People who furnish a study or living room in a traditional style want a table clock that looks like polished gold-coloured metalwork and needs almost no attention. It stands on a desk or mantel indoors, often behind books or papers, so its dial has to stand well clear of the table top. It is read from a chair across the room. Owners dust it, knock it now and then, and pick it up by its case to move it. There must be no cord. Whatever it runs on must be sold in any supermarket, and the owner must be able to renew it and set the time without tools. A repairer should be able to change the works with hand tools without marking the case.

The maker is a metal-spinning and polishing shop. It has no clockmakers, and any moulds it orders must open straight, without side actions.

| Target | Value |
|---|---|
| Yearly volume | 5,000 |
| Overall size | at most 170 wide, 100 deep, 300 mm high |
| Mass, ready to run | at most 1.2 kg |
| Visible dial | at least 115 mm across |
| Dial centre above the table | at least 170 mm |
| Reading | to five minutes from 3 m |
| Timekeeping | within 1 minute a month |
| Running between attentions | at least 1 year |
| Stability | rights itself from a 15° tilt in any direction |
| Handling | carried by its case in any attitude, nothing loosens |
| Appearance | no case screws seen from the front or sides |
| Dust | none visible on the dial after a year |

---

**What drives it**

The timekeeping and the year between attentions settle the works first. A spring clock wants winding every week or so, and a mains clock has a cord. A bought quartz movement on one AA cell does both jobs: its rated error of 1 second a day is 30 seconds a month. At its highest rated current, 130 µA × 8,760 h = 1.14 Ah, about half of what an alkaline AA holds. The movement is 56 mm square and 16 mm deep, with push-on tubes for the hands and a setting knob behind.

The hard part is the stand. A big dial held high over a footprint less than 100 mm deep wants to fall on its face.

**Holding the dial up**

If I sit a 150 mm round case straight on a 35 mm block, the dial's centre is only about 110 mm up. It has to be raised. One central post is the simplest way, but its single screw resists twisting by friction alone. An M4 screw clamping with 1 kN, at a friction of 0.2 and a mean radius of 3.5 mm, holds 0.7 N·m. A hand pushing 10 N on the rim gives 0.75 N·m. Two posts 74 mm apart turn that twist into a couple of about 10 N, so I take two. They are 9 mm brass rod, and the dial's centre comes out at 194.5 mm.

Carrying the clock by its case bends the posts too. With the posts held level, about 0.67 kg hangs 105 mm from the joint: 0.7 N·m, or 0.35 N·m a post. At the drilled top end that is about 5 MPa.

Next the tilt. With a solid beech block 145 × 75 × 35 mm, I estimate that the clock tips at about 15°, which leaves nothing in hand. A block some 95 mm deep would cure it, but would show in front of the bezel and stick out behind the case. Instead I sink 0.32 kg of cast iron into the block from below, 9 mm behind its middle because glass and dial sit forward. The whole then weighs about 1.09 kg, with its centre 86 mm up and 2 mm forward. The felt foot is 71 mm deep, so it tips forward at atan(33.5/86) = 21° and backward at atan(37.5/86) = 24°.

The mass limit also picks the metal of the case. The drum holds about 39 cm³ of sheet. In brass that is 0.33 kg, in aluminium 0.10 kg, and brass would take the clock to about 1.3 kg. So the drum is 1 mm 5052 aluminium, spun, polished and anodised gold. The posts stay brass, and the two colours have to be matched on samples. Bare brass also tarnishes, so the posts and collars need a clear lacquer, which isn't specified yet.

**A round drum on straight posts**

The posts meet the drum 30° either side of its lowest point. Their tops are milled to its 73.8 mm radius. An upright screw on a sloping 1 mm wall would slide and dent it, so one aluminium bar lies inside across both posts. Its feet follow the drum's bore, its top gives both screws a level seat, and its web sets their sideways thrusts against each other. The M4 × 20 screws catch 8.4 mm of thread in the brass.

Below, each post ends in an M6 stud. Its 9 mm shoulder alone would press on the wood with 27 MPa when the nut is tightened to 1 N·m (830 N). A 15 mm brass collar brings that to 6.4 MPa. The nuts sit in recesses under the block, and felt covers them and the iron.

**Closing the face without visible screws**

Dial, works, glass and bezel make one unit that slides into the drum from the front. Its core is a moulded ABS pan. The pan holds the dial, spaces the glass, and reaches back on three hollow pillars to within 0.7 mm of the drum's rear flange, where three 2.9 mm tapping screws pull it home. A metal disc with separate spacers would need more pieces and more fitting. At 5,000 a year a two-plate mould is reasonable, and it opens straight: the pillars are cored from the front, their pilot holes from behind.

The bezel is 0.6 mm aluminium, spun on a split mandrel because it turns inward at both edges. Gluing it on would spoil repair, and screws would show. So its rear flange has three notches that pass three lugs on the pan, and a turn of 17° locks it. The case screws then draw the lugs down and clamp the flange on the drum's rim. Pillars that reached the drum's back could come out long and seat before the lugs clamp; only gasket friction would then hold the bezel, and the glass could fall. I allow 0.3 mm either way on the pan's 69 mm from lug to pillar end, 0.2 mm on the drum's depth and 0.05 mm on the bezel's sheet, 0.55 mm in all. With the pillars 0.7 mm short, at least 0.15 mm is left and the lugs always clamp first. A foam gasket, squeezed from 2 to 1.4 mm, presses the 2 mm domed glass against the bezel to keep dust out.

The movement's bush allows 3.0 mm of dial stack. I spend it as 0.8 mm of dial, 1.2 mm of pan and a 1 mm rubber washer, which stops the movement turning. The dial is two-ply ABS engraving sheet, white on black. A laser cuts two 60-tick rings 0.3 mm deep, so the marks need no ink. A notch at twelve keys it to the pan.

The hands are 0.4 mm brass, reaching 43 and 57 mm from the centre, stamped in dies that the volume can carry. A 1 mm crease stiffens each. Their drawn collars are 0.08 mm under the tubes' size and cross-slit, so that they spring on. The tightest gaps at the hands are 0.4 mm from the hour collar to the bush, and 0.6 mm both from the minute collar to the hour tube's end and from the cap to the minute hand. The minute hand's tip clears the glass by 2.6 mm.

At the back, a moulded lid snaps into a 110 mm opening on three tongues and comes off by a finger hole. The rear screws' heads stand 2.4 mm behind the drum's flat back and would show in profile past a flat flange, so the lid's flange is 133 mm across and dished 2.9 mm deep to cover them. Windows in it let the mould form the tongues' barbs with a straight pull.

**Putting it together**

1. Collars and posts go on the block, with the nuts finger tight.
2. The empty drum goes on, then the bar and its screws, reached with a ring spanner through the open front. Now the posts are lined up, and the base nuts get their 1 N·m.
3. The iron is glued in and the felt stuck on.
4. On the bench, the dial is stuck in the pan, the movement is clamped by its centre nut, and the hands, cap, gasket, glass and bezel follow.
5. The unit slides in, twelve uppermost. Three screws, the cell and the lid finish it.

The holes for the posts and the case screws are drilled in one jig, so twelve stands upright.

**Against the brief**

- Volume: not shown yet; the pieces suit spinning, turning, simple moulds and dies, but the hours each clock takes must be worked out against some 20 a working day.
- Size: met, 150 × 91 × 269.5 mm, counting the glass and the lid.
- Mass: met by sum, 1.09 kg with a 23 g cell; beech 0.1 kg/dm³ denser would add 0.03 kg.
- Visible dial: met, 131 mm.
- Dial centre: met, 194.5 mm.
- Reading from 3 m: to be tested. There are no numerals, and the widest ticks are 1 mm, so it rests on the hands' angles.
- Timekeeping and one year's running: met by the movement's ratings, 30 seconds a month and 1.14 Ah a year from one AA cell.
- Tilt: met by calculation, 21° at the worst, forward.
- Carrying: the posts see about 5 MPa, and their brass yields above 100 MPa; whether anything loosens is to be tested.
- No case screws in view: met; the front has none, and the lid's flange covers the three at the rear.
- Cell and setting without tools: to be tested; it rests on the lid letting go at the estimated 8 N a tongue.
- Works changed without marking the case: met; three rear screws and a twist of the bezel give access to the hands and the centre nut.
- Dust: to be tested.

Some weak spots stay open. A push of 1.09 × 9.81 × 33.5/269.5 = 1.3 N at the very top starts the clock tilting, though it rights itself if let go before 21°. A harder knock can topple it: the buyer has still to say what knock it must stand, and a deeper block would be the remedy. Retightening the base nuts means peeling the felt, until that gets holes at the recesses. Tightening the post screws pushes the posts' tops apart until the screws bear in the bar's holes, so the posts' alignment is to be tested; if they splay, the bar's 4.5 mm holes must be tighter. The case screws pull on the drum's back across the gap at the pillars, which the tolerances can open to 1.25 mm, and the back may bow in by as much; how much of that shows past the lid is to be tested, and if it does, the pillars need shims. The hands' collars may thin by a quarter or more in drawing, and a quarter is about the usual limit, so before the dies are cut they must be made shorter, or turned and riveted in. The cut edges of the drum's rear opening and the window are buffed, not hemmed.

design.py (build123d, millimetres) builds the pieces and their assembly, and ends with product, the parts list, where each made piece names the folder of its shop programs. Its other words: bodies: what moves as one, the first standing still; joins: how the copies of a body hold; joints: a tree, each at 0 in the pose drawn; flexible: thin and springy; couples: gears, screws, belts and cables; order: each copy with the way it comes from, and how far; show: about six seconds of the product at work; yearly: how many are made in a year; spec: the ratings, loads, sizes and flows of such a product; turn: leaves its place by turning.

FILE: design.py
"""Table clock: a gold-anodised drum on two posts above a black block."""

from math import asin, degrees, isclose, radians, sqrt, tan

from build123d import *


# Stand
BASE_L, BASE_W, BASE_H, BASE_EDGE = 145, 75, 35, 1
BASE_HOLE, RECESS_D, RECESS_DEEP = 6.5, 20, 23  # stud holes and nut recesses
WEIGHT_D, WEIGHT_H, WEIGHT_Y, WEIGHT_GAP = 46, 28, 9, 1  # cast iron ballast, set back to balance the glass
WEIGHT_DRAFT, WEIGHT_EDGE = 1.5, 2
PAD_T, PAD_INSET, PAD_R = 1, 2, 3  # felt under the base
COLLAR_D, COLLAR_H = 15, 3.5
COLLAR_BORE = 6.4
POST_D, POST_X = 9, 37
STUD_D, STUD_PITCH, STUD_L, STUD_THREAD, STUD_CHAMFER = 6, 1, 26, 14, 0.7  # M6 stud
TAP_D, TAP_PITCH, TAP_DEEP, TAP_DRILL_DEEP = 4, 0.7, 11, 14  # M4 hole, from the saddle's middle
SCREW_HOLE, MOUTH_DEEP = 4.5, 1.5  # clearance for M4; it leads the screw in below the saddle's slope
SADDLE_L, SADDLE_FOOT, SADDLE_H, SADDLE_WEB = 44, 12, 8, 4  # bar across both posts, inside the drum
COLLAR_EDGE = 0.3
AXIS_Z, DIAL_Y = 194.5, -28  # middle of the dial's face

# Case; heights count from the dial's face toward the viewer
CASE_D, STEP_D, WINDOW_D = 150, 146, 131  # the bezel's bead, step and opening
SKIRT_Z, STEP_Z, CREST_Z = 3.5, 7.2, 12.4  # its rear edge, step and front
STEP_SLOPE, FACE_SLOPE = 25, 15
BEZEL_T, BEZEL_BEND = 0.6, 1.2
FLANGE_D, NOTCH_R, NOTCH_W = 142, 71.2, 4  # its rear edge is turned in and notched for a bayonet
NOTCH_END = -1.1  # degrees; when the bayonet is shut, this end of each notch meets a rib
DRUM_D, DRUM_BACK = 147.6, -66
DRUM_T, DRUM_BEND = 1, 2
HATCH_D, DRUM_HOLE = 110, 6  # rear opening, and holes for the post screws
CASE_SCREWS, CASE_SCREW_R, CASE_HOLE = 3, 61, 3.4  # they draw the mounting plate into the drum
GLASS_D, GLASS_T, GLASS_SPHERE, GLASS_ROOM = 138, 2, 220, 0.5  # convex glass
GASKET_W, GASKET_T, GASKET_SQUEEZE = 2, 2, 0.6  # foam tape that presses the glass into the bezel

# Moulded mounting plate: a pan for dial and glass, on three pillars
DRAFT, PLAY = 1, 0.2
PLATE_T, PAN_D, RIM_D, LIP_H = 1.8, 134, 141.4, 4  # its wall, bore and rim, and the lip round the glass
SEAT_D, SEAT_DEEP = 22, 0.6  # recess for the rubber washer
KEY_W, KEY_L = 3, 1.5  # key for the dial's notch at twelve
LUGS, LUG_D, LUG_ARC, LUG_T, LUG_RAMP = 3, 145.8, 18, 2, 1  # bayonet lugs
RIB_L, RIB_T, RIB_ARC = 5, 1.5, 2  # a rib behind each lug stops the bezel's turn and centres the plate in the drum
PILLAR_D, BOSS_D, BOSS_L, PILOT_D = 12, 6.5, 9, 2.45  # hollow pillars that end in bosses for 2.9 tapping screws
PILLAR_GAP = 0.7  # the pillars stop short of the drum's back, so that the lugs clamp first

# Moulded lid: a dish that snaps into the rear opening
LID_D, LID_T, LID_DEEP, FINGER_D, FINGER_Y = 133, 1.5, 15, 22, 36
LID_ROOM, LID_WINDOW = 2.9, 8  # room for the case screws' heads under the flange, and its windows at the tongues
TONGUES, TONGUE_ANGLE, TONGUE_W, SLOT_W, BARB, BARB_LEAD = 3, 30, 6, 3, 0.6, 5

# Dial and hands
DIAL_D, DIAL_T = 133.4, 0.8
DIAL_HOLE = 8.3  # for the movement's M8 x 0.75 bush
TRACKS = [(34.4, 36.3, 1), (54.7, 56.5, 0.6)]  # inner radius, outer radius, width of the hour ticks
HOURS, MINUTES, LINE_W, LINE_DEEP = 12, 60, 0.3, 0.3
HAND_T, HAND_NECK, HAND_TIP, HAND_CREASE = 0.4, 2.6, 0.4, 1
HOUR_HAND = dict(reach=43, width=5.6, hub=10, seat=5, collar=1.7, slit=7.5)  # collar for the movement's push-on hour tube
MINUTE_HAND = dict(reach=57, width=5, hub=8.5, seat=3.5, collar=1.2, slit=6)  # collar for its push-on minute tube
HAND_GRIP = 0.08  # each collar is this much smaller than its tube
SLIT_W, SLIT_ANGLE = 0.6, 45  # a cross of slits runs out into the hub, so that the collar springs
TIME = 10 * 60 + 9.2  # minutes after twelve

# Bought quartz movement and its fittings; heights count from its front face
MOVEMENT_W, MOVEMENT_DEEP, BUSH_D, BUSH_PITCH, BUSH_L = 56, 16, 8, 0.75, 6
HOUR_TIP, MINUTE_TIP, SECOND_TIP, SECOND_D, SHAFT_ROOT = 8.5, 10.7, 13, 1, -3  # its shafts
CELL_D, CELL_L, BAY_L, BAY_W, BAY_Y, BAY_FLOOR = 14.3, 50.3, 52.4, 14.8, -19, -0.8  # AA cell in its bay
CONTACT_W, CONTACT_T, CONTACT_PRESS = 8, 0.3, 0.2  # its leaf contacts
RUBBER_D, RUBBER_T, RUBBER_SQUEEZE = 20, 1, 0.2
CAP_D, CAP_H, CAP_RIM = 6.2, 4, 1.2  # push-on cap
CAP_BORE, CAP_WALL, CAP_BORE_DEEP = 0.98, 0.2, 1.7  # the seconds pin bottoms in its socket and keeps the cap off the hand
NUT_AF, NUT_T, NUT_WASHER_D, NUT_WASHER_T = 11, 2, 14, 0.5

# Bought washers as bore, outside and thickness; the M6 nut as thread, flats and height
WASHER_M6, LOCK_M6, LOCK_M4, NUT_M6 = (6.4, 18, 1.6), (6.1, 11.8, 1.6), (4.1, 7.6, 0.9), (STUD_D, 10, 5.2)

BASE_TOP = PAD_T + BASE_H
SHOULDER_Z = BASE_TOP + COLLAR_H
POST_ANGLE = degrees(asin(2 * POST_X / (DRUM_D - DRUM_T)))  # where a post's axis crosses the middle of the wall
POST_L = AXIS_Z - sqrt((DRUM_D / 2) ** 2 - POST_X**2) - SHOULDER_Z  # shoulder to the saddle's middle
SADDLE_DROP = sqrt((DRUM_D / 2 - DRUM_T) ** 2 - POST_X**2) - SADDLE_H  # the bar's top below the drum's axis
WINDOW_Z = CREST_Z - (STEP_D - BEZEL_T - WINDOW_D) / 2 * tan(radians(FACE_SLOPE))  # middle of the bezel's sheet at the window
BEARING_R = (WINDOW_D + BEZEL_T * tan(radians(FACE_SLOPE))) / 2  # where the glass bears on the window's edge
GLASS_CENTRE = WINDOW_Z - BEZEL_T / 2 - sqrt(GLASS_SPHERE**2 - BEARING_R**2)
LEDGE_Z = GLASS_CENTRE + sqrt((GLASS_SPHERE - GLASS_T) ** 2 - ((PAN_D + GASKET_W) / 2) ** 2) - GASKET_T + GASKET_SQUEEZE
LUG_Z, FLOOR_Z, BOSS_Z = SKIRT_Z + BEZEL_T, -DIAL_T - PLATE_T, DRUM_BACK + DRUM_T + PILLAR_GAP
MOVEMENT_Z = FLOOR_Z + SEAT_DEEP - RUBBER_T + RUBBER_SQUEEZE
LEAN = tan(radians(DRAFT))
UP, DOWN = [(Align.CENTER, Align.CENTER, end) for end in (Align.MIN, Align.MAX)]
PILLARS = PolarLocations(CASE_SCREW_R, CASE_SCREWS, start_angle=90)


def make_base():
    with BuildPart() as base:
        Box(BASE_L, BASE_W, BASE_H, align=UP)
        fillet(edges(), BASE_EDGE)
        with GridLocations(2 * POST_X, 0, 2, 1):
            Cylinder(BASE_HOLE / 2, BASE_H, align=UP, mode=Mode.SUBTRACT)
            Cylinder(RECESS_D / 2, RECESS_DEEP, align=UP, mode=Mode.SUBTRACT)
        with Locations((0, WEIGHT_Y)):
            Cylinder(WEIGHT_D / 2 + WEIGHT_GAP, WEIGHT_H + WEIGHT_GAP, align=UP, mode=Mode.SUBTRACT)
    return base.part


def make_weight():
    with BuildPart() as weight:
        Cone(WEIGHT_D / 2, WEIGHT_D / 2 - WEIGHT_H * tan(radians(WEIGHT_DRAFT)), WEIGHT_H, align=UP)
        fillet(edges().sort_by(Axis.Z)[-1], WEIGHT_EDGE)
    return weight.part


def make_pad():
    with BuildPart() as pad:
        with BuildSketch():
            RectangleRounded(BASE_L - 2 * PAD_INSET, BASE_W - 2 * PAD_INSET, PAD_R)
        extrude(amount=PAD_T)
    return pad.part


def make_collar():
    with BuildPart() as collar:
        Cylinder(COLLAR_D / 2, COLLAR_H, align=UP)
        chamfer(edges().filter_by(GeomType.CIRCLE), COLLAR_EDGE)
        Hole(COLLAR_BORE / 2)
    return collar.part


def make_post():
    """The shoulder is at z = 0; the drum's axis lies toward +x."""
    with BuildPart() as post:
        Cylinder(STUD_D / 2, STUD_L, align=DOWN)
        chamfer(edges().sort_by(Axis.Z)[0], STUD_CHAMFER)
        Cylinder(POST_D / 2, POST_L + POST_D / 2, align=UP)
        with Locations((0, 0, POST_L - MOUTH_DEEP)):
            Cylinder(SCREW_HOLE / 2, POST_L, align=UP, mode=Mode.SUBTRACT)
        with Locations((0, 0, POST_L - TAP_DEEP)):
            Cylinder(TAP_D / 2, POST_L, align=UP, mode=Mode.SUBTRACT)
        with Locations((0, 0, POST_L - TAP_DRILL_DEEP)):
            Cylinder((TAP_D - TAP_PITCH) / 2, POST_L, align=UP, mode=Mode.SUBTRACT)
        with Locations((POST_X, 0, AXIS_Z - SHOULDER_Z)):  # saddle for the drum
            Cylinder(DRUM_D / 2, 2 * POST_D, rotation=(90, 0, 0), mode=Mode.SUBTRACT)
    return post.part


def saddle_section():
    """The screws' seat is at y = 0; two feet follow the inside of the drum, and the web between them takes their thrust."""
    with BuildSketch() as section:
        Rectangle(2 * POST_X + SADDLE_FOOT, 2 * SADDLE_H, align=(Align.CENTER, Align.MAX))
        with Locations((0, -SADDLE_WEB)):
            RectangleRounded(2 * POST_X - SADDLE_FOOT, 2 * SADDLE_H, SADDLE_WEB, align=(Align.CENTER, Align.MAX), mode=Mode.SUBTRACT)
        with Locations((0, SADDLE_DROP)):
            Circle(DRUM_D / 2 - DRUM_T, mode=Mode.INTERSECT)
    return section.sketch


def make_saddle_bar():
    with BuildPart() as bar:
        extrude(Plane.XZ * saddle_section(), amount=SADDLE_L / 2, both=True)
        with GridLocations(2 * POST_X, 0, 2, 1):
            Hole(SCREW_HOLE / 2)
    return bar.part


def turned(corners, arc=360):
    """A section of (r, z) corners, revolved about z."""
    with BuildPart() as body:
        with BuildSketch(Plane.XZ):
            Polygon(*corners, align=None)
        revolve(axis=Axis.Z, revolution_arc=arc)
    return body.part


def shell(corners, wall, bend):
    """Sheet of one thickness, revolved from the (r, z) corners of its middle line."""
    with BuildPart() as sheet:
        with BuildSketch(Plane.XZ):
            with BuildLine():
                FilletPolyline(corners, radius=bend + wall / 2)
            trace(line_width=wall)
        revolve(axis=Axis.Z)
    return sheet.part


def drum_line():
    """Rear flange and wall; the bezel sits on the wall's rim."""
    wall, back = (DRUM_D - DRUM_T) / 2, DRUM_BACK + DRUM_T / 2
    return [(HATCH_D / 2, back), (wall, back), (wall, SKIRT_Z)]


def make_drum():
    with BuildPart() as drum:
        add(shell(drum_line(), DRUM_T, DRUM_BEND))
        with Locations(*PILLARS):
            Hole(CASE_HOLE / 2)
        for side in (-1, 1):  # holes for the post screws, square to the wall
            with Locations(Pos(0, 0, DIAL_Y) * Rot(0, 0, side * POST_ANGLE) * Rot(90, 0, 0)):
                Cylinder(DRUM_HOLE / 2, DRUM_D, align=UP, mode=Mode.SUBTRACT)
    return drum.part


def bezel_line():
    """Window, crest, step, bead and flange."""
    step, bead, back = (STEP_D - BEZEL_T) / 2, (CASE_D - BEZEL_T) / 2, SKIRT_Z + BEZEL_T / 2
    front = [(WINDOW_D / 2, WINDOW_Z), (step, CREST_Z), (step, STEP_Z + (bead - step) * tan(radians(STEP_SLOPE))), (bead, STEP_Z)]
    return front + [(bead, back), (FLANGE_D / 2, back)]


def make_bezel():
    with BuildPart() as bezel:
        add(shell(bezel_line(), BEZEL_T, BEZEL_BEND))
        with BuildSketch():
            with BuildLine():
                path = CenterArc((0, 0), NOTCH_R, NOTCH_END, -LUG_ARC)
            with PolarLocations(0, LUGS):
                SlotArc(path, NOTCH_W)
        extrude(amount=LUG_Z + BEZEL_BEND, mode=Mode.SUBTRACT)
    return bezel.part


def behind(z):
    """A plane at this height that faces the back of the case."""
    return Plane.XY.offset(z).reverse()


def bayonet_lug():
    """It runs anticlockwise from its rib to the ramp under which the bezel's flange enters."""
    with BuildPart() as lug:
        with BuildSketch(Plane.XZ.rotated((0, 0, -RIB_ARC))), Locations((LUG_D / 2, LUG_Z)):
            Rectangle((LUG_D - RIM_D) / 2 + GLASS_ROOM, LUG_T, align=(Align.MAX, Align.MIN))
        revolve(axis=Axis.Z, revolution_arc=LUG_ARC)
        chamfer(faces().sort_by(Axis.Z)[0].edges().sort_by(Axis.Y)[-1], LUG_RAMP)
        with BuildSketch(behind(LUG_Z)), Locations(((DRUM_D - PLAY) / 2 - DRUM_T, 0)):
            Rectangle(RIB_L, RIB_T, align=(Align.MAX, Align.MIN))
        extrude(amount=LUG_Z - FLOOR_Z, taper=DRAFT)
    return lug.part


def taper(d, start, end):
    """Corners of a round side that narrows by the draft."""
    return [(d / 2, start), (d / 2 - abs(end - start) * LEAN, end)]


def pillar():
    step, floor = BOSS_Z + BOSS_L, BOSS_Z + BOSS_L + PLATE_T
    return turned([(0, FLOOR_Z), *taper(PILLAR_D, FLOOR_Z, step), *taper(BOSS_D, step, BOSS_Z), *taper(PILOT_D, BOSS_Z, floor), (0, floor)])


def pillar_core():
    floor = BOSS_Z + BOSS_L + PLATE_T
    return turned([(0, -DIAL_T), *taper(PILLAR_D - 2 * PLATE_T, -DIAL_T, floor), (0, floor)])


def make_mounting_plate():
    """Its rim centres the bezel's flange, and its lugs clamp that on the drum when the pillars are screwed home."""
    lip, rim = GLASS_D / 2 + GLASS_ROOM, RIM_D / 2
    top, under = LEDGE_Z + LIP_H, SKIRT_Z - PLAY
    with BuildPart() as plate:
        add(turned([(0, -DIAL_T), *reversed(taper(PAN_D, LEDGE_Z, -DIAL_T)), (lip, LEDGE_Z), (lip + LIP_H * LEAN, top),
                    (rim - LIP_H * LEAN, top), (rim, LUG_Z + LUG_T), (rim, under), *taper(PAN_D + 2 * PLATE_T, under, FLOOR_Z), (0, FLOOR_Z)]))
        with PolarLocations(0, LUGS):
            add(bayonet_lug())
        with BuildSketch(Plane.XY.offset(-DIAL_T)), Locations((0, PAN_D / 2)):  # key for the dial
            Rectangle(KEY_W, 2 * KEY_L)
        extrude(amount=2 * DIAL_T)
        with Locations(*PILLARS):
            add(pillar())
            add(pillar_core(), mode=Mode.SUBTRACT)
        fillet(edges().filter_by(GeomType.CIRCLE).filter_by(lambda root: isclose(root.radius, PILLAR_D / 2)), PLATE_T / 2)
        with Locations(behind(FLOOR_Z)):
            CounterBoreHole(DIAL_HOLE / 2, SEAT_D / 2, SEAT_DEEP)
    return plate.part


def tongue_sectors(corners):
    """A section swept across each of the lid's tongues."""
    arc = degrees((TONGUE_W + SLOT_W) / (HATCH_D / 2))
    return [place * turned(corners, arc) for place in PolarLocations(0, TONGUES, TONGUE_ANGLE - arc / 2)]


def lid_slots():
    """The slots that free the tongues from the dish's wall."""
    with BuildPart() as slots:
        with BuildSketch(Plane.XY.offset(-LID_ROOM - LID_T)):
            with PolarLocations(HATCH_D / 2, TONGUES, TONGUE_ANGLE), GridLocations(0, TONGUE_W + SLOT_W, 1, 2):
                Rectangle(LID_WINDOW, SLOT_W)
        extrude(amount=LID_ROOM + LID_DEEP, taper=DRAFT)
    return slots.part


def make_lid():
    """Its flange is dished over the case screws, with its rim on the drum's back at z = 0; the barbs' 45 degree backs bear on the inner edge of the opening."""
    wall, edge, crest = HATCH_D / 2 - PLAY, HATCH_D / 2, DRUM_T + BARB
    floor, rim, rear, window = wall - LID_DEEP * LEAN, LID_D / 2, -LID_ROOM - LID_T, edge + LID_WINDOW / 2
    with BuildPart() as lid:
        add(turned([(0, LID_DEEP), (0, LID_DEEP - LID_T), (floor - LID_T, LID_DEEP - LID_T), (wall - LID_T, rear),
                    (rim + rear * LEAN, rear), (rim, 0), (rim - LID_T, 0), (rim - LID_T - LID_ROOM * LEAN, -LID_ROOM),
                    (wall + LID_ROOM * LEAN, -LID_ROOM), (floor, LID_DEEP)]))
        *_, inside, outside = edges().filter_by(GeomType.CIRCLE).sort_by(Axis.Z)
        fillet(inside, LID_T / 2)
        fillet(outside, 1.5 * LID_T)
        add(tongue_sectors([(wall - 2 * PLAY, rear), (window, rear), (window, DRUM_T), (wall - PLAY, DRUM_T)]), mode=Mode.SUBTRACT)
        add(tongue_sectors([(edge - BARB, DRUM_T - BARB), (edge + BARB, crest), (edge - BARB, crest + BARB_LEAD)]))
        add(lid_slots(), mode=Mode.SUBTRACT)
        with Locations((0, FINGER_Y)):
            Hole(FINGER_D / 2)
    return lid.part


def make_glass():
    with BuildPart() as glass:
        with BuildSketch(Plane.XZ):
            with Locations((0, GLASS_CENTRE)):
                Circle(GLASS_SPHERE)
                Circle(GLASS_SPHERE - GLASS_T, mode=Mode.SUBTRACT)
            Rectangle(GLASS_D / 2, GLASS_D, align=(Align.MIN, Align.MIN), mode=Mode.INTERSECT)
        revolve(axis=Axis.Z)
    return glass.part


def make_dial():
    with BuildPart() as dial:
        Cylinder(DIAL_D / 2, DIAL_T, align=DOWN)
        Hole(DIAL_HOLE / 2)
        with Locations((0, PAN_D / 2)):  # notch at twelve
            Box(KEY_W + PLAY, 2 * (KEY_L + PLAY), DIAL_T, align=DOWN, mode=Mode.SUBTRACT)
        for inner, outer, hour_tick in TRACKS:
            with BuildSketch():
                for r in (outer, inner):
                    Circle(r + LINE_W / 2)
                    Circle(r - LINE_W / 2, mode=Mode.SUBTRACT)
                for count, width in ((MINUTES, LINE_W), (HOURS, hour_tick)):
                    with PolarLocations((inner + outer) / 2, count):
                        Rectangle(outer - inner, width)
            extrude(amount=-LINE_DEEP, mode=Mode.SUBTRACT)
    return dial.part


def hand_outline(size):
    """A leaf along +x on a round hub."""
    reach, width, hub = size["reach"], size["width"], size["hub"]
    with BuildSketch() as outline:
        with BuildLine():
            edge = ThreePointArc((0.4 * hub, HAND_NECK / 2), (0.5 * reach, width / 2), (reach - HAND_TIP, HAND_TIP))
            ThreePointArc(edge @ 1, (reach, 0), (reach - HAND_TIP, -HAND_TIP))
            mirror(edge, about=Plane.XZ)
            Line(edge @ 0, (0.4 * hub, -HAND_NECK / 2))
        make_face()
        Circle(hub / 2)
    return outline.sketch


def hand_front(size):
    """A slab under z = 0 with the crease on it: a roof that dies out toward hub and tip."""
    reach, width, hub = size["reach"], size["width"], size["hub"]
    half = (reach - hub / 2) / 2 - HAND_T
    ridge_r = (half**2 + HAND_CREASE**2) / (2 * HAND_CREASE)
    middle = Plane.YZ.offset((reach + hub / 2) / 2)
    with BuildPart() as front:
        with BuildSketch(middle):
            Polygon((-1.3 * width, -HAND_CREASE), (1.3 * width, -HAND_CREASE), (0, HAND_CREASE), align=None)
        revolve(axis=Axis(middle.origin + (0, 0, HAND_CREASE - ridge_r), (0, 1, 0)), revolution_arc=1.2 * degrees(half / ridge_r))
        mirror(about=middle)
        Box(3 * reach, 2 * hub, 10, align=DOWN)
    return front.part


def make_hand(size):
    """The hub's front is at z = 0; its collar points toward the dial."""
    r, front = (size["seat"] - HAND_GRIP + HAND_T) / 2, hand_front(size)
    collar = [(r + 2 * HAND_T, -HAND_T / 2), (r, -HAND_T / 2), (r, -HAND_T - size["collar"])]
    with BuildPart() as hand:
        extrude(hand_outline(size), amount=2, both=True)
        add(front, mode=Mode.INTERSECT)
        add(Pos(0, 0, -HAND_T) * front, mode=Mode.SUBTRACT)
        Hole(r + 2 * HAND_T)
        add(shell(collar, HAND_T, HAND_T))
        with BuildSketch(), PolarLocations(0, 2, SLIT_ANGLE, 180):
            SlotOverall(size["slit"], SLIT_W)
        extrude(amount=-2 * size["collar"], mode=Mode.SUBTRACT)
    return hand.part


def make_hour_hand():
    return make_hand(HOUR_HAND)


def make_minute_hand():
    return make_hand(MINUTE_HAND)


# Bought parts, modelled simply

def make_ring(bore, outside, height, foot=0):
    """Washers, the gasket and the movement's tubes."""
    with BuildPart() as ring:
        with BuildSketch(Plane.XY.offset(foot)):
            Circle(outside / 2)
            Circle(bore / 2, mode=Mode.SUBTRACT)
        extrude(amount=height)
    return ring.part


def make_nut(thread, across_flats, height, foot=0):
    with BuildPart() as nut:
        with BuildSketch(Plane.XY.offset(foot)):
            RegularPolygon(across_flats / 2, 6, major_radius=False)
            Circle(thread / 2, mode=Mode.SUBTRACT)
        extrude(amount=height)
    return nut.part


def make_post_screw():
    """ISO 4017 M4 x 20."""
    with BuildPart() as screw:
        with BuildSketch():
            RegularPolygon(3.5, 6, major_radius=False)
        extrude(amount=2.8)
        Cylinder(TAP_D / 2, 20, align=DOWN)
    return screw.part


def make_case_screw():
    """Pan-head tapping screw 2.9 x 9.5."""
    with BuildPart() as screw:
        add(turned([(0, -9.5), (0.3, -9.5), (1.45, -7.2), (1.45, 0), (2.75, 0), (2.75, 1.4), (1.8, 2.4), (0, 2.4)]))
        with Locations((0, 0, 2.4)), PolarLocations(0, 2, angular_range=180):
            Box(3, 0.7, 1.3, align=DOWN, mode=Mode.SUBTRACT)
    return screw.part


def make_cap():
    """A cone with a slit socket that springs onto the seconds pin."""
    with BuildPart() as cap:
        add(turned([(0, 0), (CAP_D / 2, 0), (CAP_D / 2, CAP_RIM), (0, CAP_H)]))
        with BuildSketch():
            Circle(CAP_D / 2 - 1)
            Circle(CAP_BORE / 2 + CAP_WALL, mode=Mode.SUBTRACT)
            Circle(CAP_BORE / 2)
            Rectangle(CAP_D / 2, CAP_WALL)
        extrude(amount=CAP_BORE_DEEP, mode=Mode.SUBTRACT)
    return cap.part

def make_contact():
    """A bowed leaf that stands in the end of the bay and presses on the cell."""
    root, bow = (BAY_L - CONTACT_T) / 2, (CELL_L + CONTACT_T) / 2 - CONTACT_PRESS
    with BuildPart() as contact:
        with BuildSketch(Plane.XZ):
            with BuildLine():
                ThreePointArc((root, 0), (bow, -CELL_D / 2), (root - CONTACT_T, 1 - CELL_D))
            trace(line_width=CONTACT_T)
        extrude(amount=CONTACT_W / 2, both=True)
    return contact.part


def make_cell():
    with BuildPart() as cell:
        Cylinder(CELL_D / 2, CELL_L - 1.2, align=UP)
        Cylinder(2.55, CELL_L, align=UP)
    return cell.part

def make_movement_body():
    with BuildPart() as body:
        Box(MOVEMENT_W, MOVEMENT_W, MOVEMENT_DEEP - 1, align=DOWN)
        fillet(edges().filter_by(Axis.Z), 4)
        chamfer(faces().sort_by(Axis.Z)[0].edges(), 0.6)
        with Locations((0, BAY_Y, BAY_FLOOR)):  # bay for the AA cell, open at the back
            Box(BAY_L, BAY_W, MOVEMENT_DEEP, align=DOWN, mode=Mode.SUBTRACT)
            with Locations((0, -BAY_W / 2, -10.5)), GridLocations(26, 0, 2, 1):  # lips that keep the cell in
                Cylinder(0.9, 4, rotation=(0, 90, 0))
        with Locations((0, MOVEMENT_W / 2 - 5, 1 - MOVEMENT_DEEP)):  # hanging slot
            Box(12, 4, 8, mode=Mode.SUBTRACT)
        with Locations((12, 9, -MOVEMENT_DEEP)):  # setting knob in its recess
            Cylinder(8, 2.5, align=UP, mode=Mode.SUBTRACT)
            Cylinder(7.2, 3, align=UP)
            with PolarLocations(7.2, 18):
                Cylinder(0.6, 2.5, align=UP, mode=Mode.SUBTRACT)
        Cylinder(BUSH_D / 2, BUSH_L, align=UP)
        with Locations((0, 0, SHAFT_ROOT - 1)):
            Cylinder(HOUR_HAND["seat"] / 2 + 0.2, SECOND_TIP, align=UP, mode=Mode.SUBTRACT)
    return body.part


def make_second_pin():
    with BuildPart() as pin:
        with Locations((0, 0, SHAFT_ROOT)):
            Cylinder(SECOND_D / 2, SECOND_TIP - SHAFT_ROOT, align=UP)
    return pin.part


if __name__ == "__main__":
    head = Location((0, DIAL_Y, AXIS_Z), (90, 0, 0))  # z toward the viewer, y toward twelve
    works = head * Pos(0, 0, MOVEMENT_Z)
    back = head * Pos(0, 0, DRUM_BACK)
    sides = [Pos(-POST_X, 0, 0), Pos(POST_X, 0, 0) * Rot(0, 0, 180)]
    recesses = [side * Pos(0, 0, PAD_T + RECESS_DEEP) * Rot(180, 0, 0) for side in sides]
    seats = [side * Pos(0, 0, AXIS_Z - SADDLE_DROP) for side in sides]
    assembly = Compound(children=[
        Pos(0, 0, PAD_T) * make_base(),  # Base-1
        Pos(0, WEIGHT_Y, PAD_T + WEIGHT_GAP) * make_weight(),  # Weight-1
        Pos(0, 0, 0) * make_pad(),  # Pad-1
        *[side * Pos(0, 0, BASE_TOP) * make_collar() for side in sides],  # Collar
        *[side * Pos(0, 0, SHOULDER_Z) * make_post() for side in sides],  # Post
        *[place * make_ring(*WASHER_M6) for place in recesses],  # Base washer
        *[place * Pos(0, 0, WASHER_M6[2]) * make_ring(*LOCK_M6) for place in recesses],  # Base lock washer
        *[place * Pos(0, 0, WASHER_M6[2] + LOCK_M6[2]) * make_nut(*NUT_M6) for place in recesses],  # Base nut
        head * make_drum(),  # Drum-1
        Pos(0, 0, AXIS_Z - SADDLE_DROP) * make_saddle_bar(),  # Saddle bar-1
        *[place * make_ring(*LOCK_M4) for place in seats],  # Post lock washer
        *[place * Pos(0, 0, LOCK_M4[2]) * make_post_screw() for place in seats],  # Post screw
        head * make_mounting_plate(),  # Mounting plate-1
        head * make_dial(),  # Dial-1
        works * make_movement_body(),  # Movement-1
        works * make_ring(MINUTE_HAND["seat"] + 0.2, HOUR_HAND["seat"], HOUR_TIP - SHAFT_ROOT, SHAFT_ROOT),  # Hour tube-1
        works * make_ring(SECOND_D + 0.2, MINUTE_HAND["seat"], MINUTE_TIP - SHAFT_ROOT, SHAFT_ROOT),  # Minute tube-1
        works * make_second_pin(),  # Seconds pin-1
        *[works * Pos(0, BAY_Y, BAY_FLOOR) * end * make_contact() for end in PolarLocations(0, 2)],  # Cell contact
        works * make_ring(BUSH_D, RUBBER_D, RUBBER_T),  # Rubber washer-1
        head * make_ring(DIAL_HOLE, NUT_WASHER_D, NUT_WASHER_T),  # Centre washer-1
        head * make_nut(BUSH_D, NUT_AF, NUT_T, NUT_WASHER_T),  # Centre nut-1
        works * Pos(0, 0, HOUR_TIP) * Rot(0, 0, 90 - TIME / 2) * make_hour_hand(),  # Hour hand-1
        works * Pos(0, 0, MINUTE_TIP) * Rot(0, 0, 90 - 6 * TIME) * make_minute_hand(),  # Minute hand-1
        works * Pos(0, 0, SECOND_TIP - CAP_BORE_DEEP) * make_cap(),  # Cap-1
        head * make_ring(PAN_D, PAN_D + 2 * GASKET_W, GASKET_T, LEDGE_Z),  # Gasket-1
        head * make_glass(),  # Glass-1
        head * make_bezel(),  # Bezel-1
        works * Pos(-CELL_L / 2, BAY_Y, BAY_FLOOR - CELL_D / 2) * Rot(0, 90, 0) * make_cell(),  # Cell-1
        *[back * hole * Rot(180, 0, 0) * make_case_screw() for hole in PILLARS],  # Case screw
        back * make_lid(),  # Lid-1
    ])

MOVEMENT = "quartz clock movement 56 x 56 x 16, shaft 13, dial to 3"
CENTRE_NUT = "clock movement nut M8 x 0.75, 11 across flats, 2 thick, washer"
FRONT, BACK, ABOVE, BELOW = [0, -1, 0], [0, 1, 0], [0, 0, 1], [0, 0, -1]
ARBOR = {"type": "hinge", "at": [0, DIAL_Y, AXIS_Z], "axis": BACK}


def copies(piece, count=2):
    return [f"{piece}-{n + 1}" for n in range(count)]


product = {
    "name": "Two-post table clock",
    "yearly": 5000,
    "pieces": {
        "Base": {"folder": "base", "material": "beech", "finish": "black paint"},
        "Weight": {"folder": "weight", "material": "cast iron", "finish": "black paint"},
        "Pad": {"folder": "pad", "material": "felt", "finish": "black felt"},
        "Collar": {"folder": "collar", "material": "brass C360", "finish": "brass"},
        "Post": {"folder": "post", "material": "brass C360", "finish": "brass"},
        "Saddle bar": {"folder": "saddle_bar", "material": "aluminium 6063-T6", "finish": "aluminium"},
        "Drum": {"folder": "drum", "material": "aluminium 5052-H32", "finish": "brass"},  # anodised in that colour, like the bezel
        "Bezel": {"folder": "bezel", "material": "aluminium 5052-H32", "finish": "brass"},
        "Lid": {"folder": "lid", "material": "ABS", "finish": "black plastic"},
        "Mounting plate": {"folder": "mounting_plate", "material": "ABS", "finish": "white plastic"},
        "Dial": {"folder": "dial", "material": "ABS", "finish": "white plastic"},  # engraving sheet with a black core
        "Hour hand": {"folder": "hour_hand", "material": "brass C260", "finish": "brass"},
        "Minute hand": {"folder": "minute_hand", "material": "brass C260", "finish": "brass"},
        "Cap": {"bought": f"push-on blind cap for a quartz clock movement, {CAP_D} across, for a {SECOND_D} mm pin", "material": "brass", "finish": "brass", "grams": 0.35},
        "Gasket": {"bought": f"self-adhesive foam glazing tape {GASKET_W} x {GASKET_T}", "material": "foam", "finish": "white foam", "grams": 0.2},
        "Glass": {"bought": f"convex clock glass {GLASS_D} x {GLASS_T}", "material": "glass", "finish": "clear", "grams": 77},
        "Movement": {"bought": MOVEMENT, "material": "abs, with a brass bush", "finish": "black plastic", "grams": 32.6,
                     "threads": [{"male": True, "d": BUSH_D, "pitch": BUSH_PITCH, "from": [0, 0, 0], "to": [0, 0, BUSH_L]}]},
        "Hour tube": {"bought": MOVEMENT, "material": "brass", "finish": "brass", "grams": 0.88},
        "Minute tube": {"bought": MOVEMENT, "material": "brass", "finish": "brass", "grams": 1},
        "Seconds pin": {"bought": MOVEMENT, "material": "stainless steel 304", "finish": "stainless steel", "grams": 0.1},
        "Cell contact": {"bought": MOVEMENT, "material": "spring steel", "finish": "nickel", "grams": 0.25, "flexible": True},
        "Rubber washer": {"bought": f"rubber washer {BUSH_D} x {RUBBER_D} x {RUBBER_T}", "material": "rubber EPDM", "finish": "black rubber", "grams": 0.3},
        "Centre washer": {"bought": CENTRE_NUT, "material": "brass", "finish": "brass", "grams": 0.43},
        "Centre nut": {"bought": CENTRE_NUT, "material": "brass", "finish": "brass", "grams": 1.04,
                       "threads": [{"male": False, "d": BUSH_D, "pitch": BUSH_PITCH, "from": [0, 0, NUT_WASHER_T], "to": [0, 0, NUT_WASHER_T + NUT_T]}]},
        "Cell": {"bought": "CELL AA"},
        "Base washer": {"bought": "large or penny washer ISO7093 M6, 18 x 1.6, zinc steel", "material": "mild steel", "finish": "zinc steel", "grams": 2.79},
        "Base lock washer": {"bought": "spring lock washer M6, DIN 127 B, 6.1 x 11.8 x 1.6", "material": "zinc steel", "finish": "zinc steel", "grams": 0.86},
        "Base nut": {"bought": "ISO4032 M6"},
        "Post lock washer": {"bought": "spring lock washer M4, DIN 127 B, 4.1 x 7.6 x 0.9", "material": "zinc steel", "finish": "zinc steel", "grams": 0.19},
        "Post screw": {"bought": "ISO4017 M4x20"},
        "Case screw": {"bought": "TAPPING 2.9x9.5"},
    },
    "bodies": {"case": ["Base-1"], "hour": ["Hour tube-1", "Hour hand-1"], "minute": ["Minute tube-1", "Minute hand-1"],
               "second": ["Seconds pin-1", "Cap-1"]},
    "joins": [
        ["Pad-1", "Base-1", "glue"],
        ["Weight-1", "Base-1", "glue"],
        ["Dial-1", "Mounting plate-1", "glue"],  # adhesive film on its back
        ["Gasket-1", "Mounting plate-1", "glue"],
        ["Lid-1", "Drum-1", "snap"],  # a finger in its hole pulls it off
        ["Hour hand-1", "Hour tube-1", "press"],
        ["Minute hand-1", "Minute tube-1", "press"],
        ["Cap-1", "Seconds pin-1", "press"],  # dry, like the hands
        ["Cell-1", "Movement-1", "snap"],  # behind the two lips of its bay
    ],
    "joints": [{"name": name, "on": on, "moves": name, **ARBOR} for name, on in (("hour", "case"), ("minute", "case"), ("second", "minute"))],
    # The 12:1 motion work and the setting clutch lie inside the movement.
    "couples": [{"follows": "hour", "drive": "minute", "ratio": 1 / HOURS, "between": ["Hour tube-1", "Minute tube-1"]}],
    "order": [
        {"put": ["Base-1"]},
        {"put": copies("Collar"), "from": ABOVE, "travel": 20},
        {"put": copies("Post"), "from": ABOVE, "travel": 40},
        # These nuts stay finger tight until the drum is screwed on, and then get 1 Nm
        *[{"put": copies(piece), "from": BELOW, "travel": 30} for piece in ("Base washer", "Base lock washer", "Base nut")],
        # The drum is still empty: a ring spanner reaches the post screws through its open front.
        {"put": ["Drum-1"], "from": ABOVE, "travel": 30},
        *[{"put": parts, "path": [[0, 0, 30], [0, -70, 0]]} for parts in (["Saddle bar-1"], copies("Post lock washer"), copies("Post screw"))],
        *[{"put": [copy], "from": BELOW, "travel": 40} for copy in ("Weight-1", "Pad-1")],
        {"group": "dial unit", "steps": [
            {"put": ["Mounting plate-1"]},
            {"put": ["Dial-1"], "from": FRONT, "travel": 30},
            {"put": ["Rubber washer-1"], "from": BACK, "travel": 80},
            {"put": ["Movement-1", "Hour tube-1", "Minute tube-1", "Seconds pin-1", *copies("Cell contact")], "from": BACK, "travel": 80},
            *[{"put": [f"{piece}-1"], "from": FRONT, "travel": 30} for piece in (
                "Centre washer", "Centre nut", "Hour hand", "Minute hand", "Cap", "Gasket", "Glass")],
            {"put": ["Bezel-1"], "turn": {"at": ARBOR["at"], "axis": FRONT, "angle": LUG_ARC - RIB_ARC - NOTCH_END}, "from": FRONT, "travel": 30}]},
        {"put": ["@dial unit"], "from": FRONT, "travel": 80},
        {"put": copies("Case screw", CASE_SCREWS), "from": BACK, "travel": 20},
        {"put": ["Cell-1"], "from": BACK, "travel": 80},
        {"put": ["Lid-1"], "from": BACK, "travel": 20},
    ],
    "show": [{"move": {"minute": 1080, "second": 1080 * (MINUTES - 1)}, "seconds": 6, "steady": True}],
    "spec": {"size": [CASE_D, None, AXIS_Z + CASE_D / 2], "volts": 1.5, "run_hours": 8700},
}
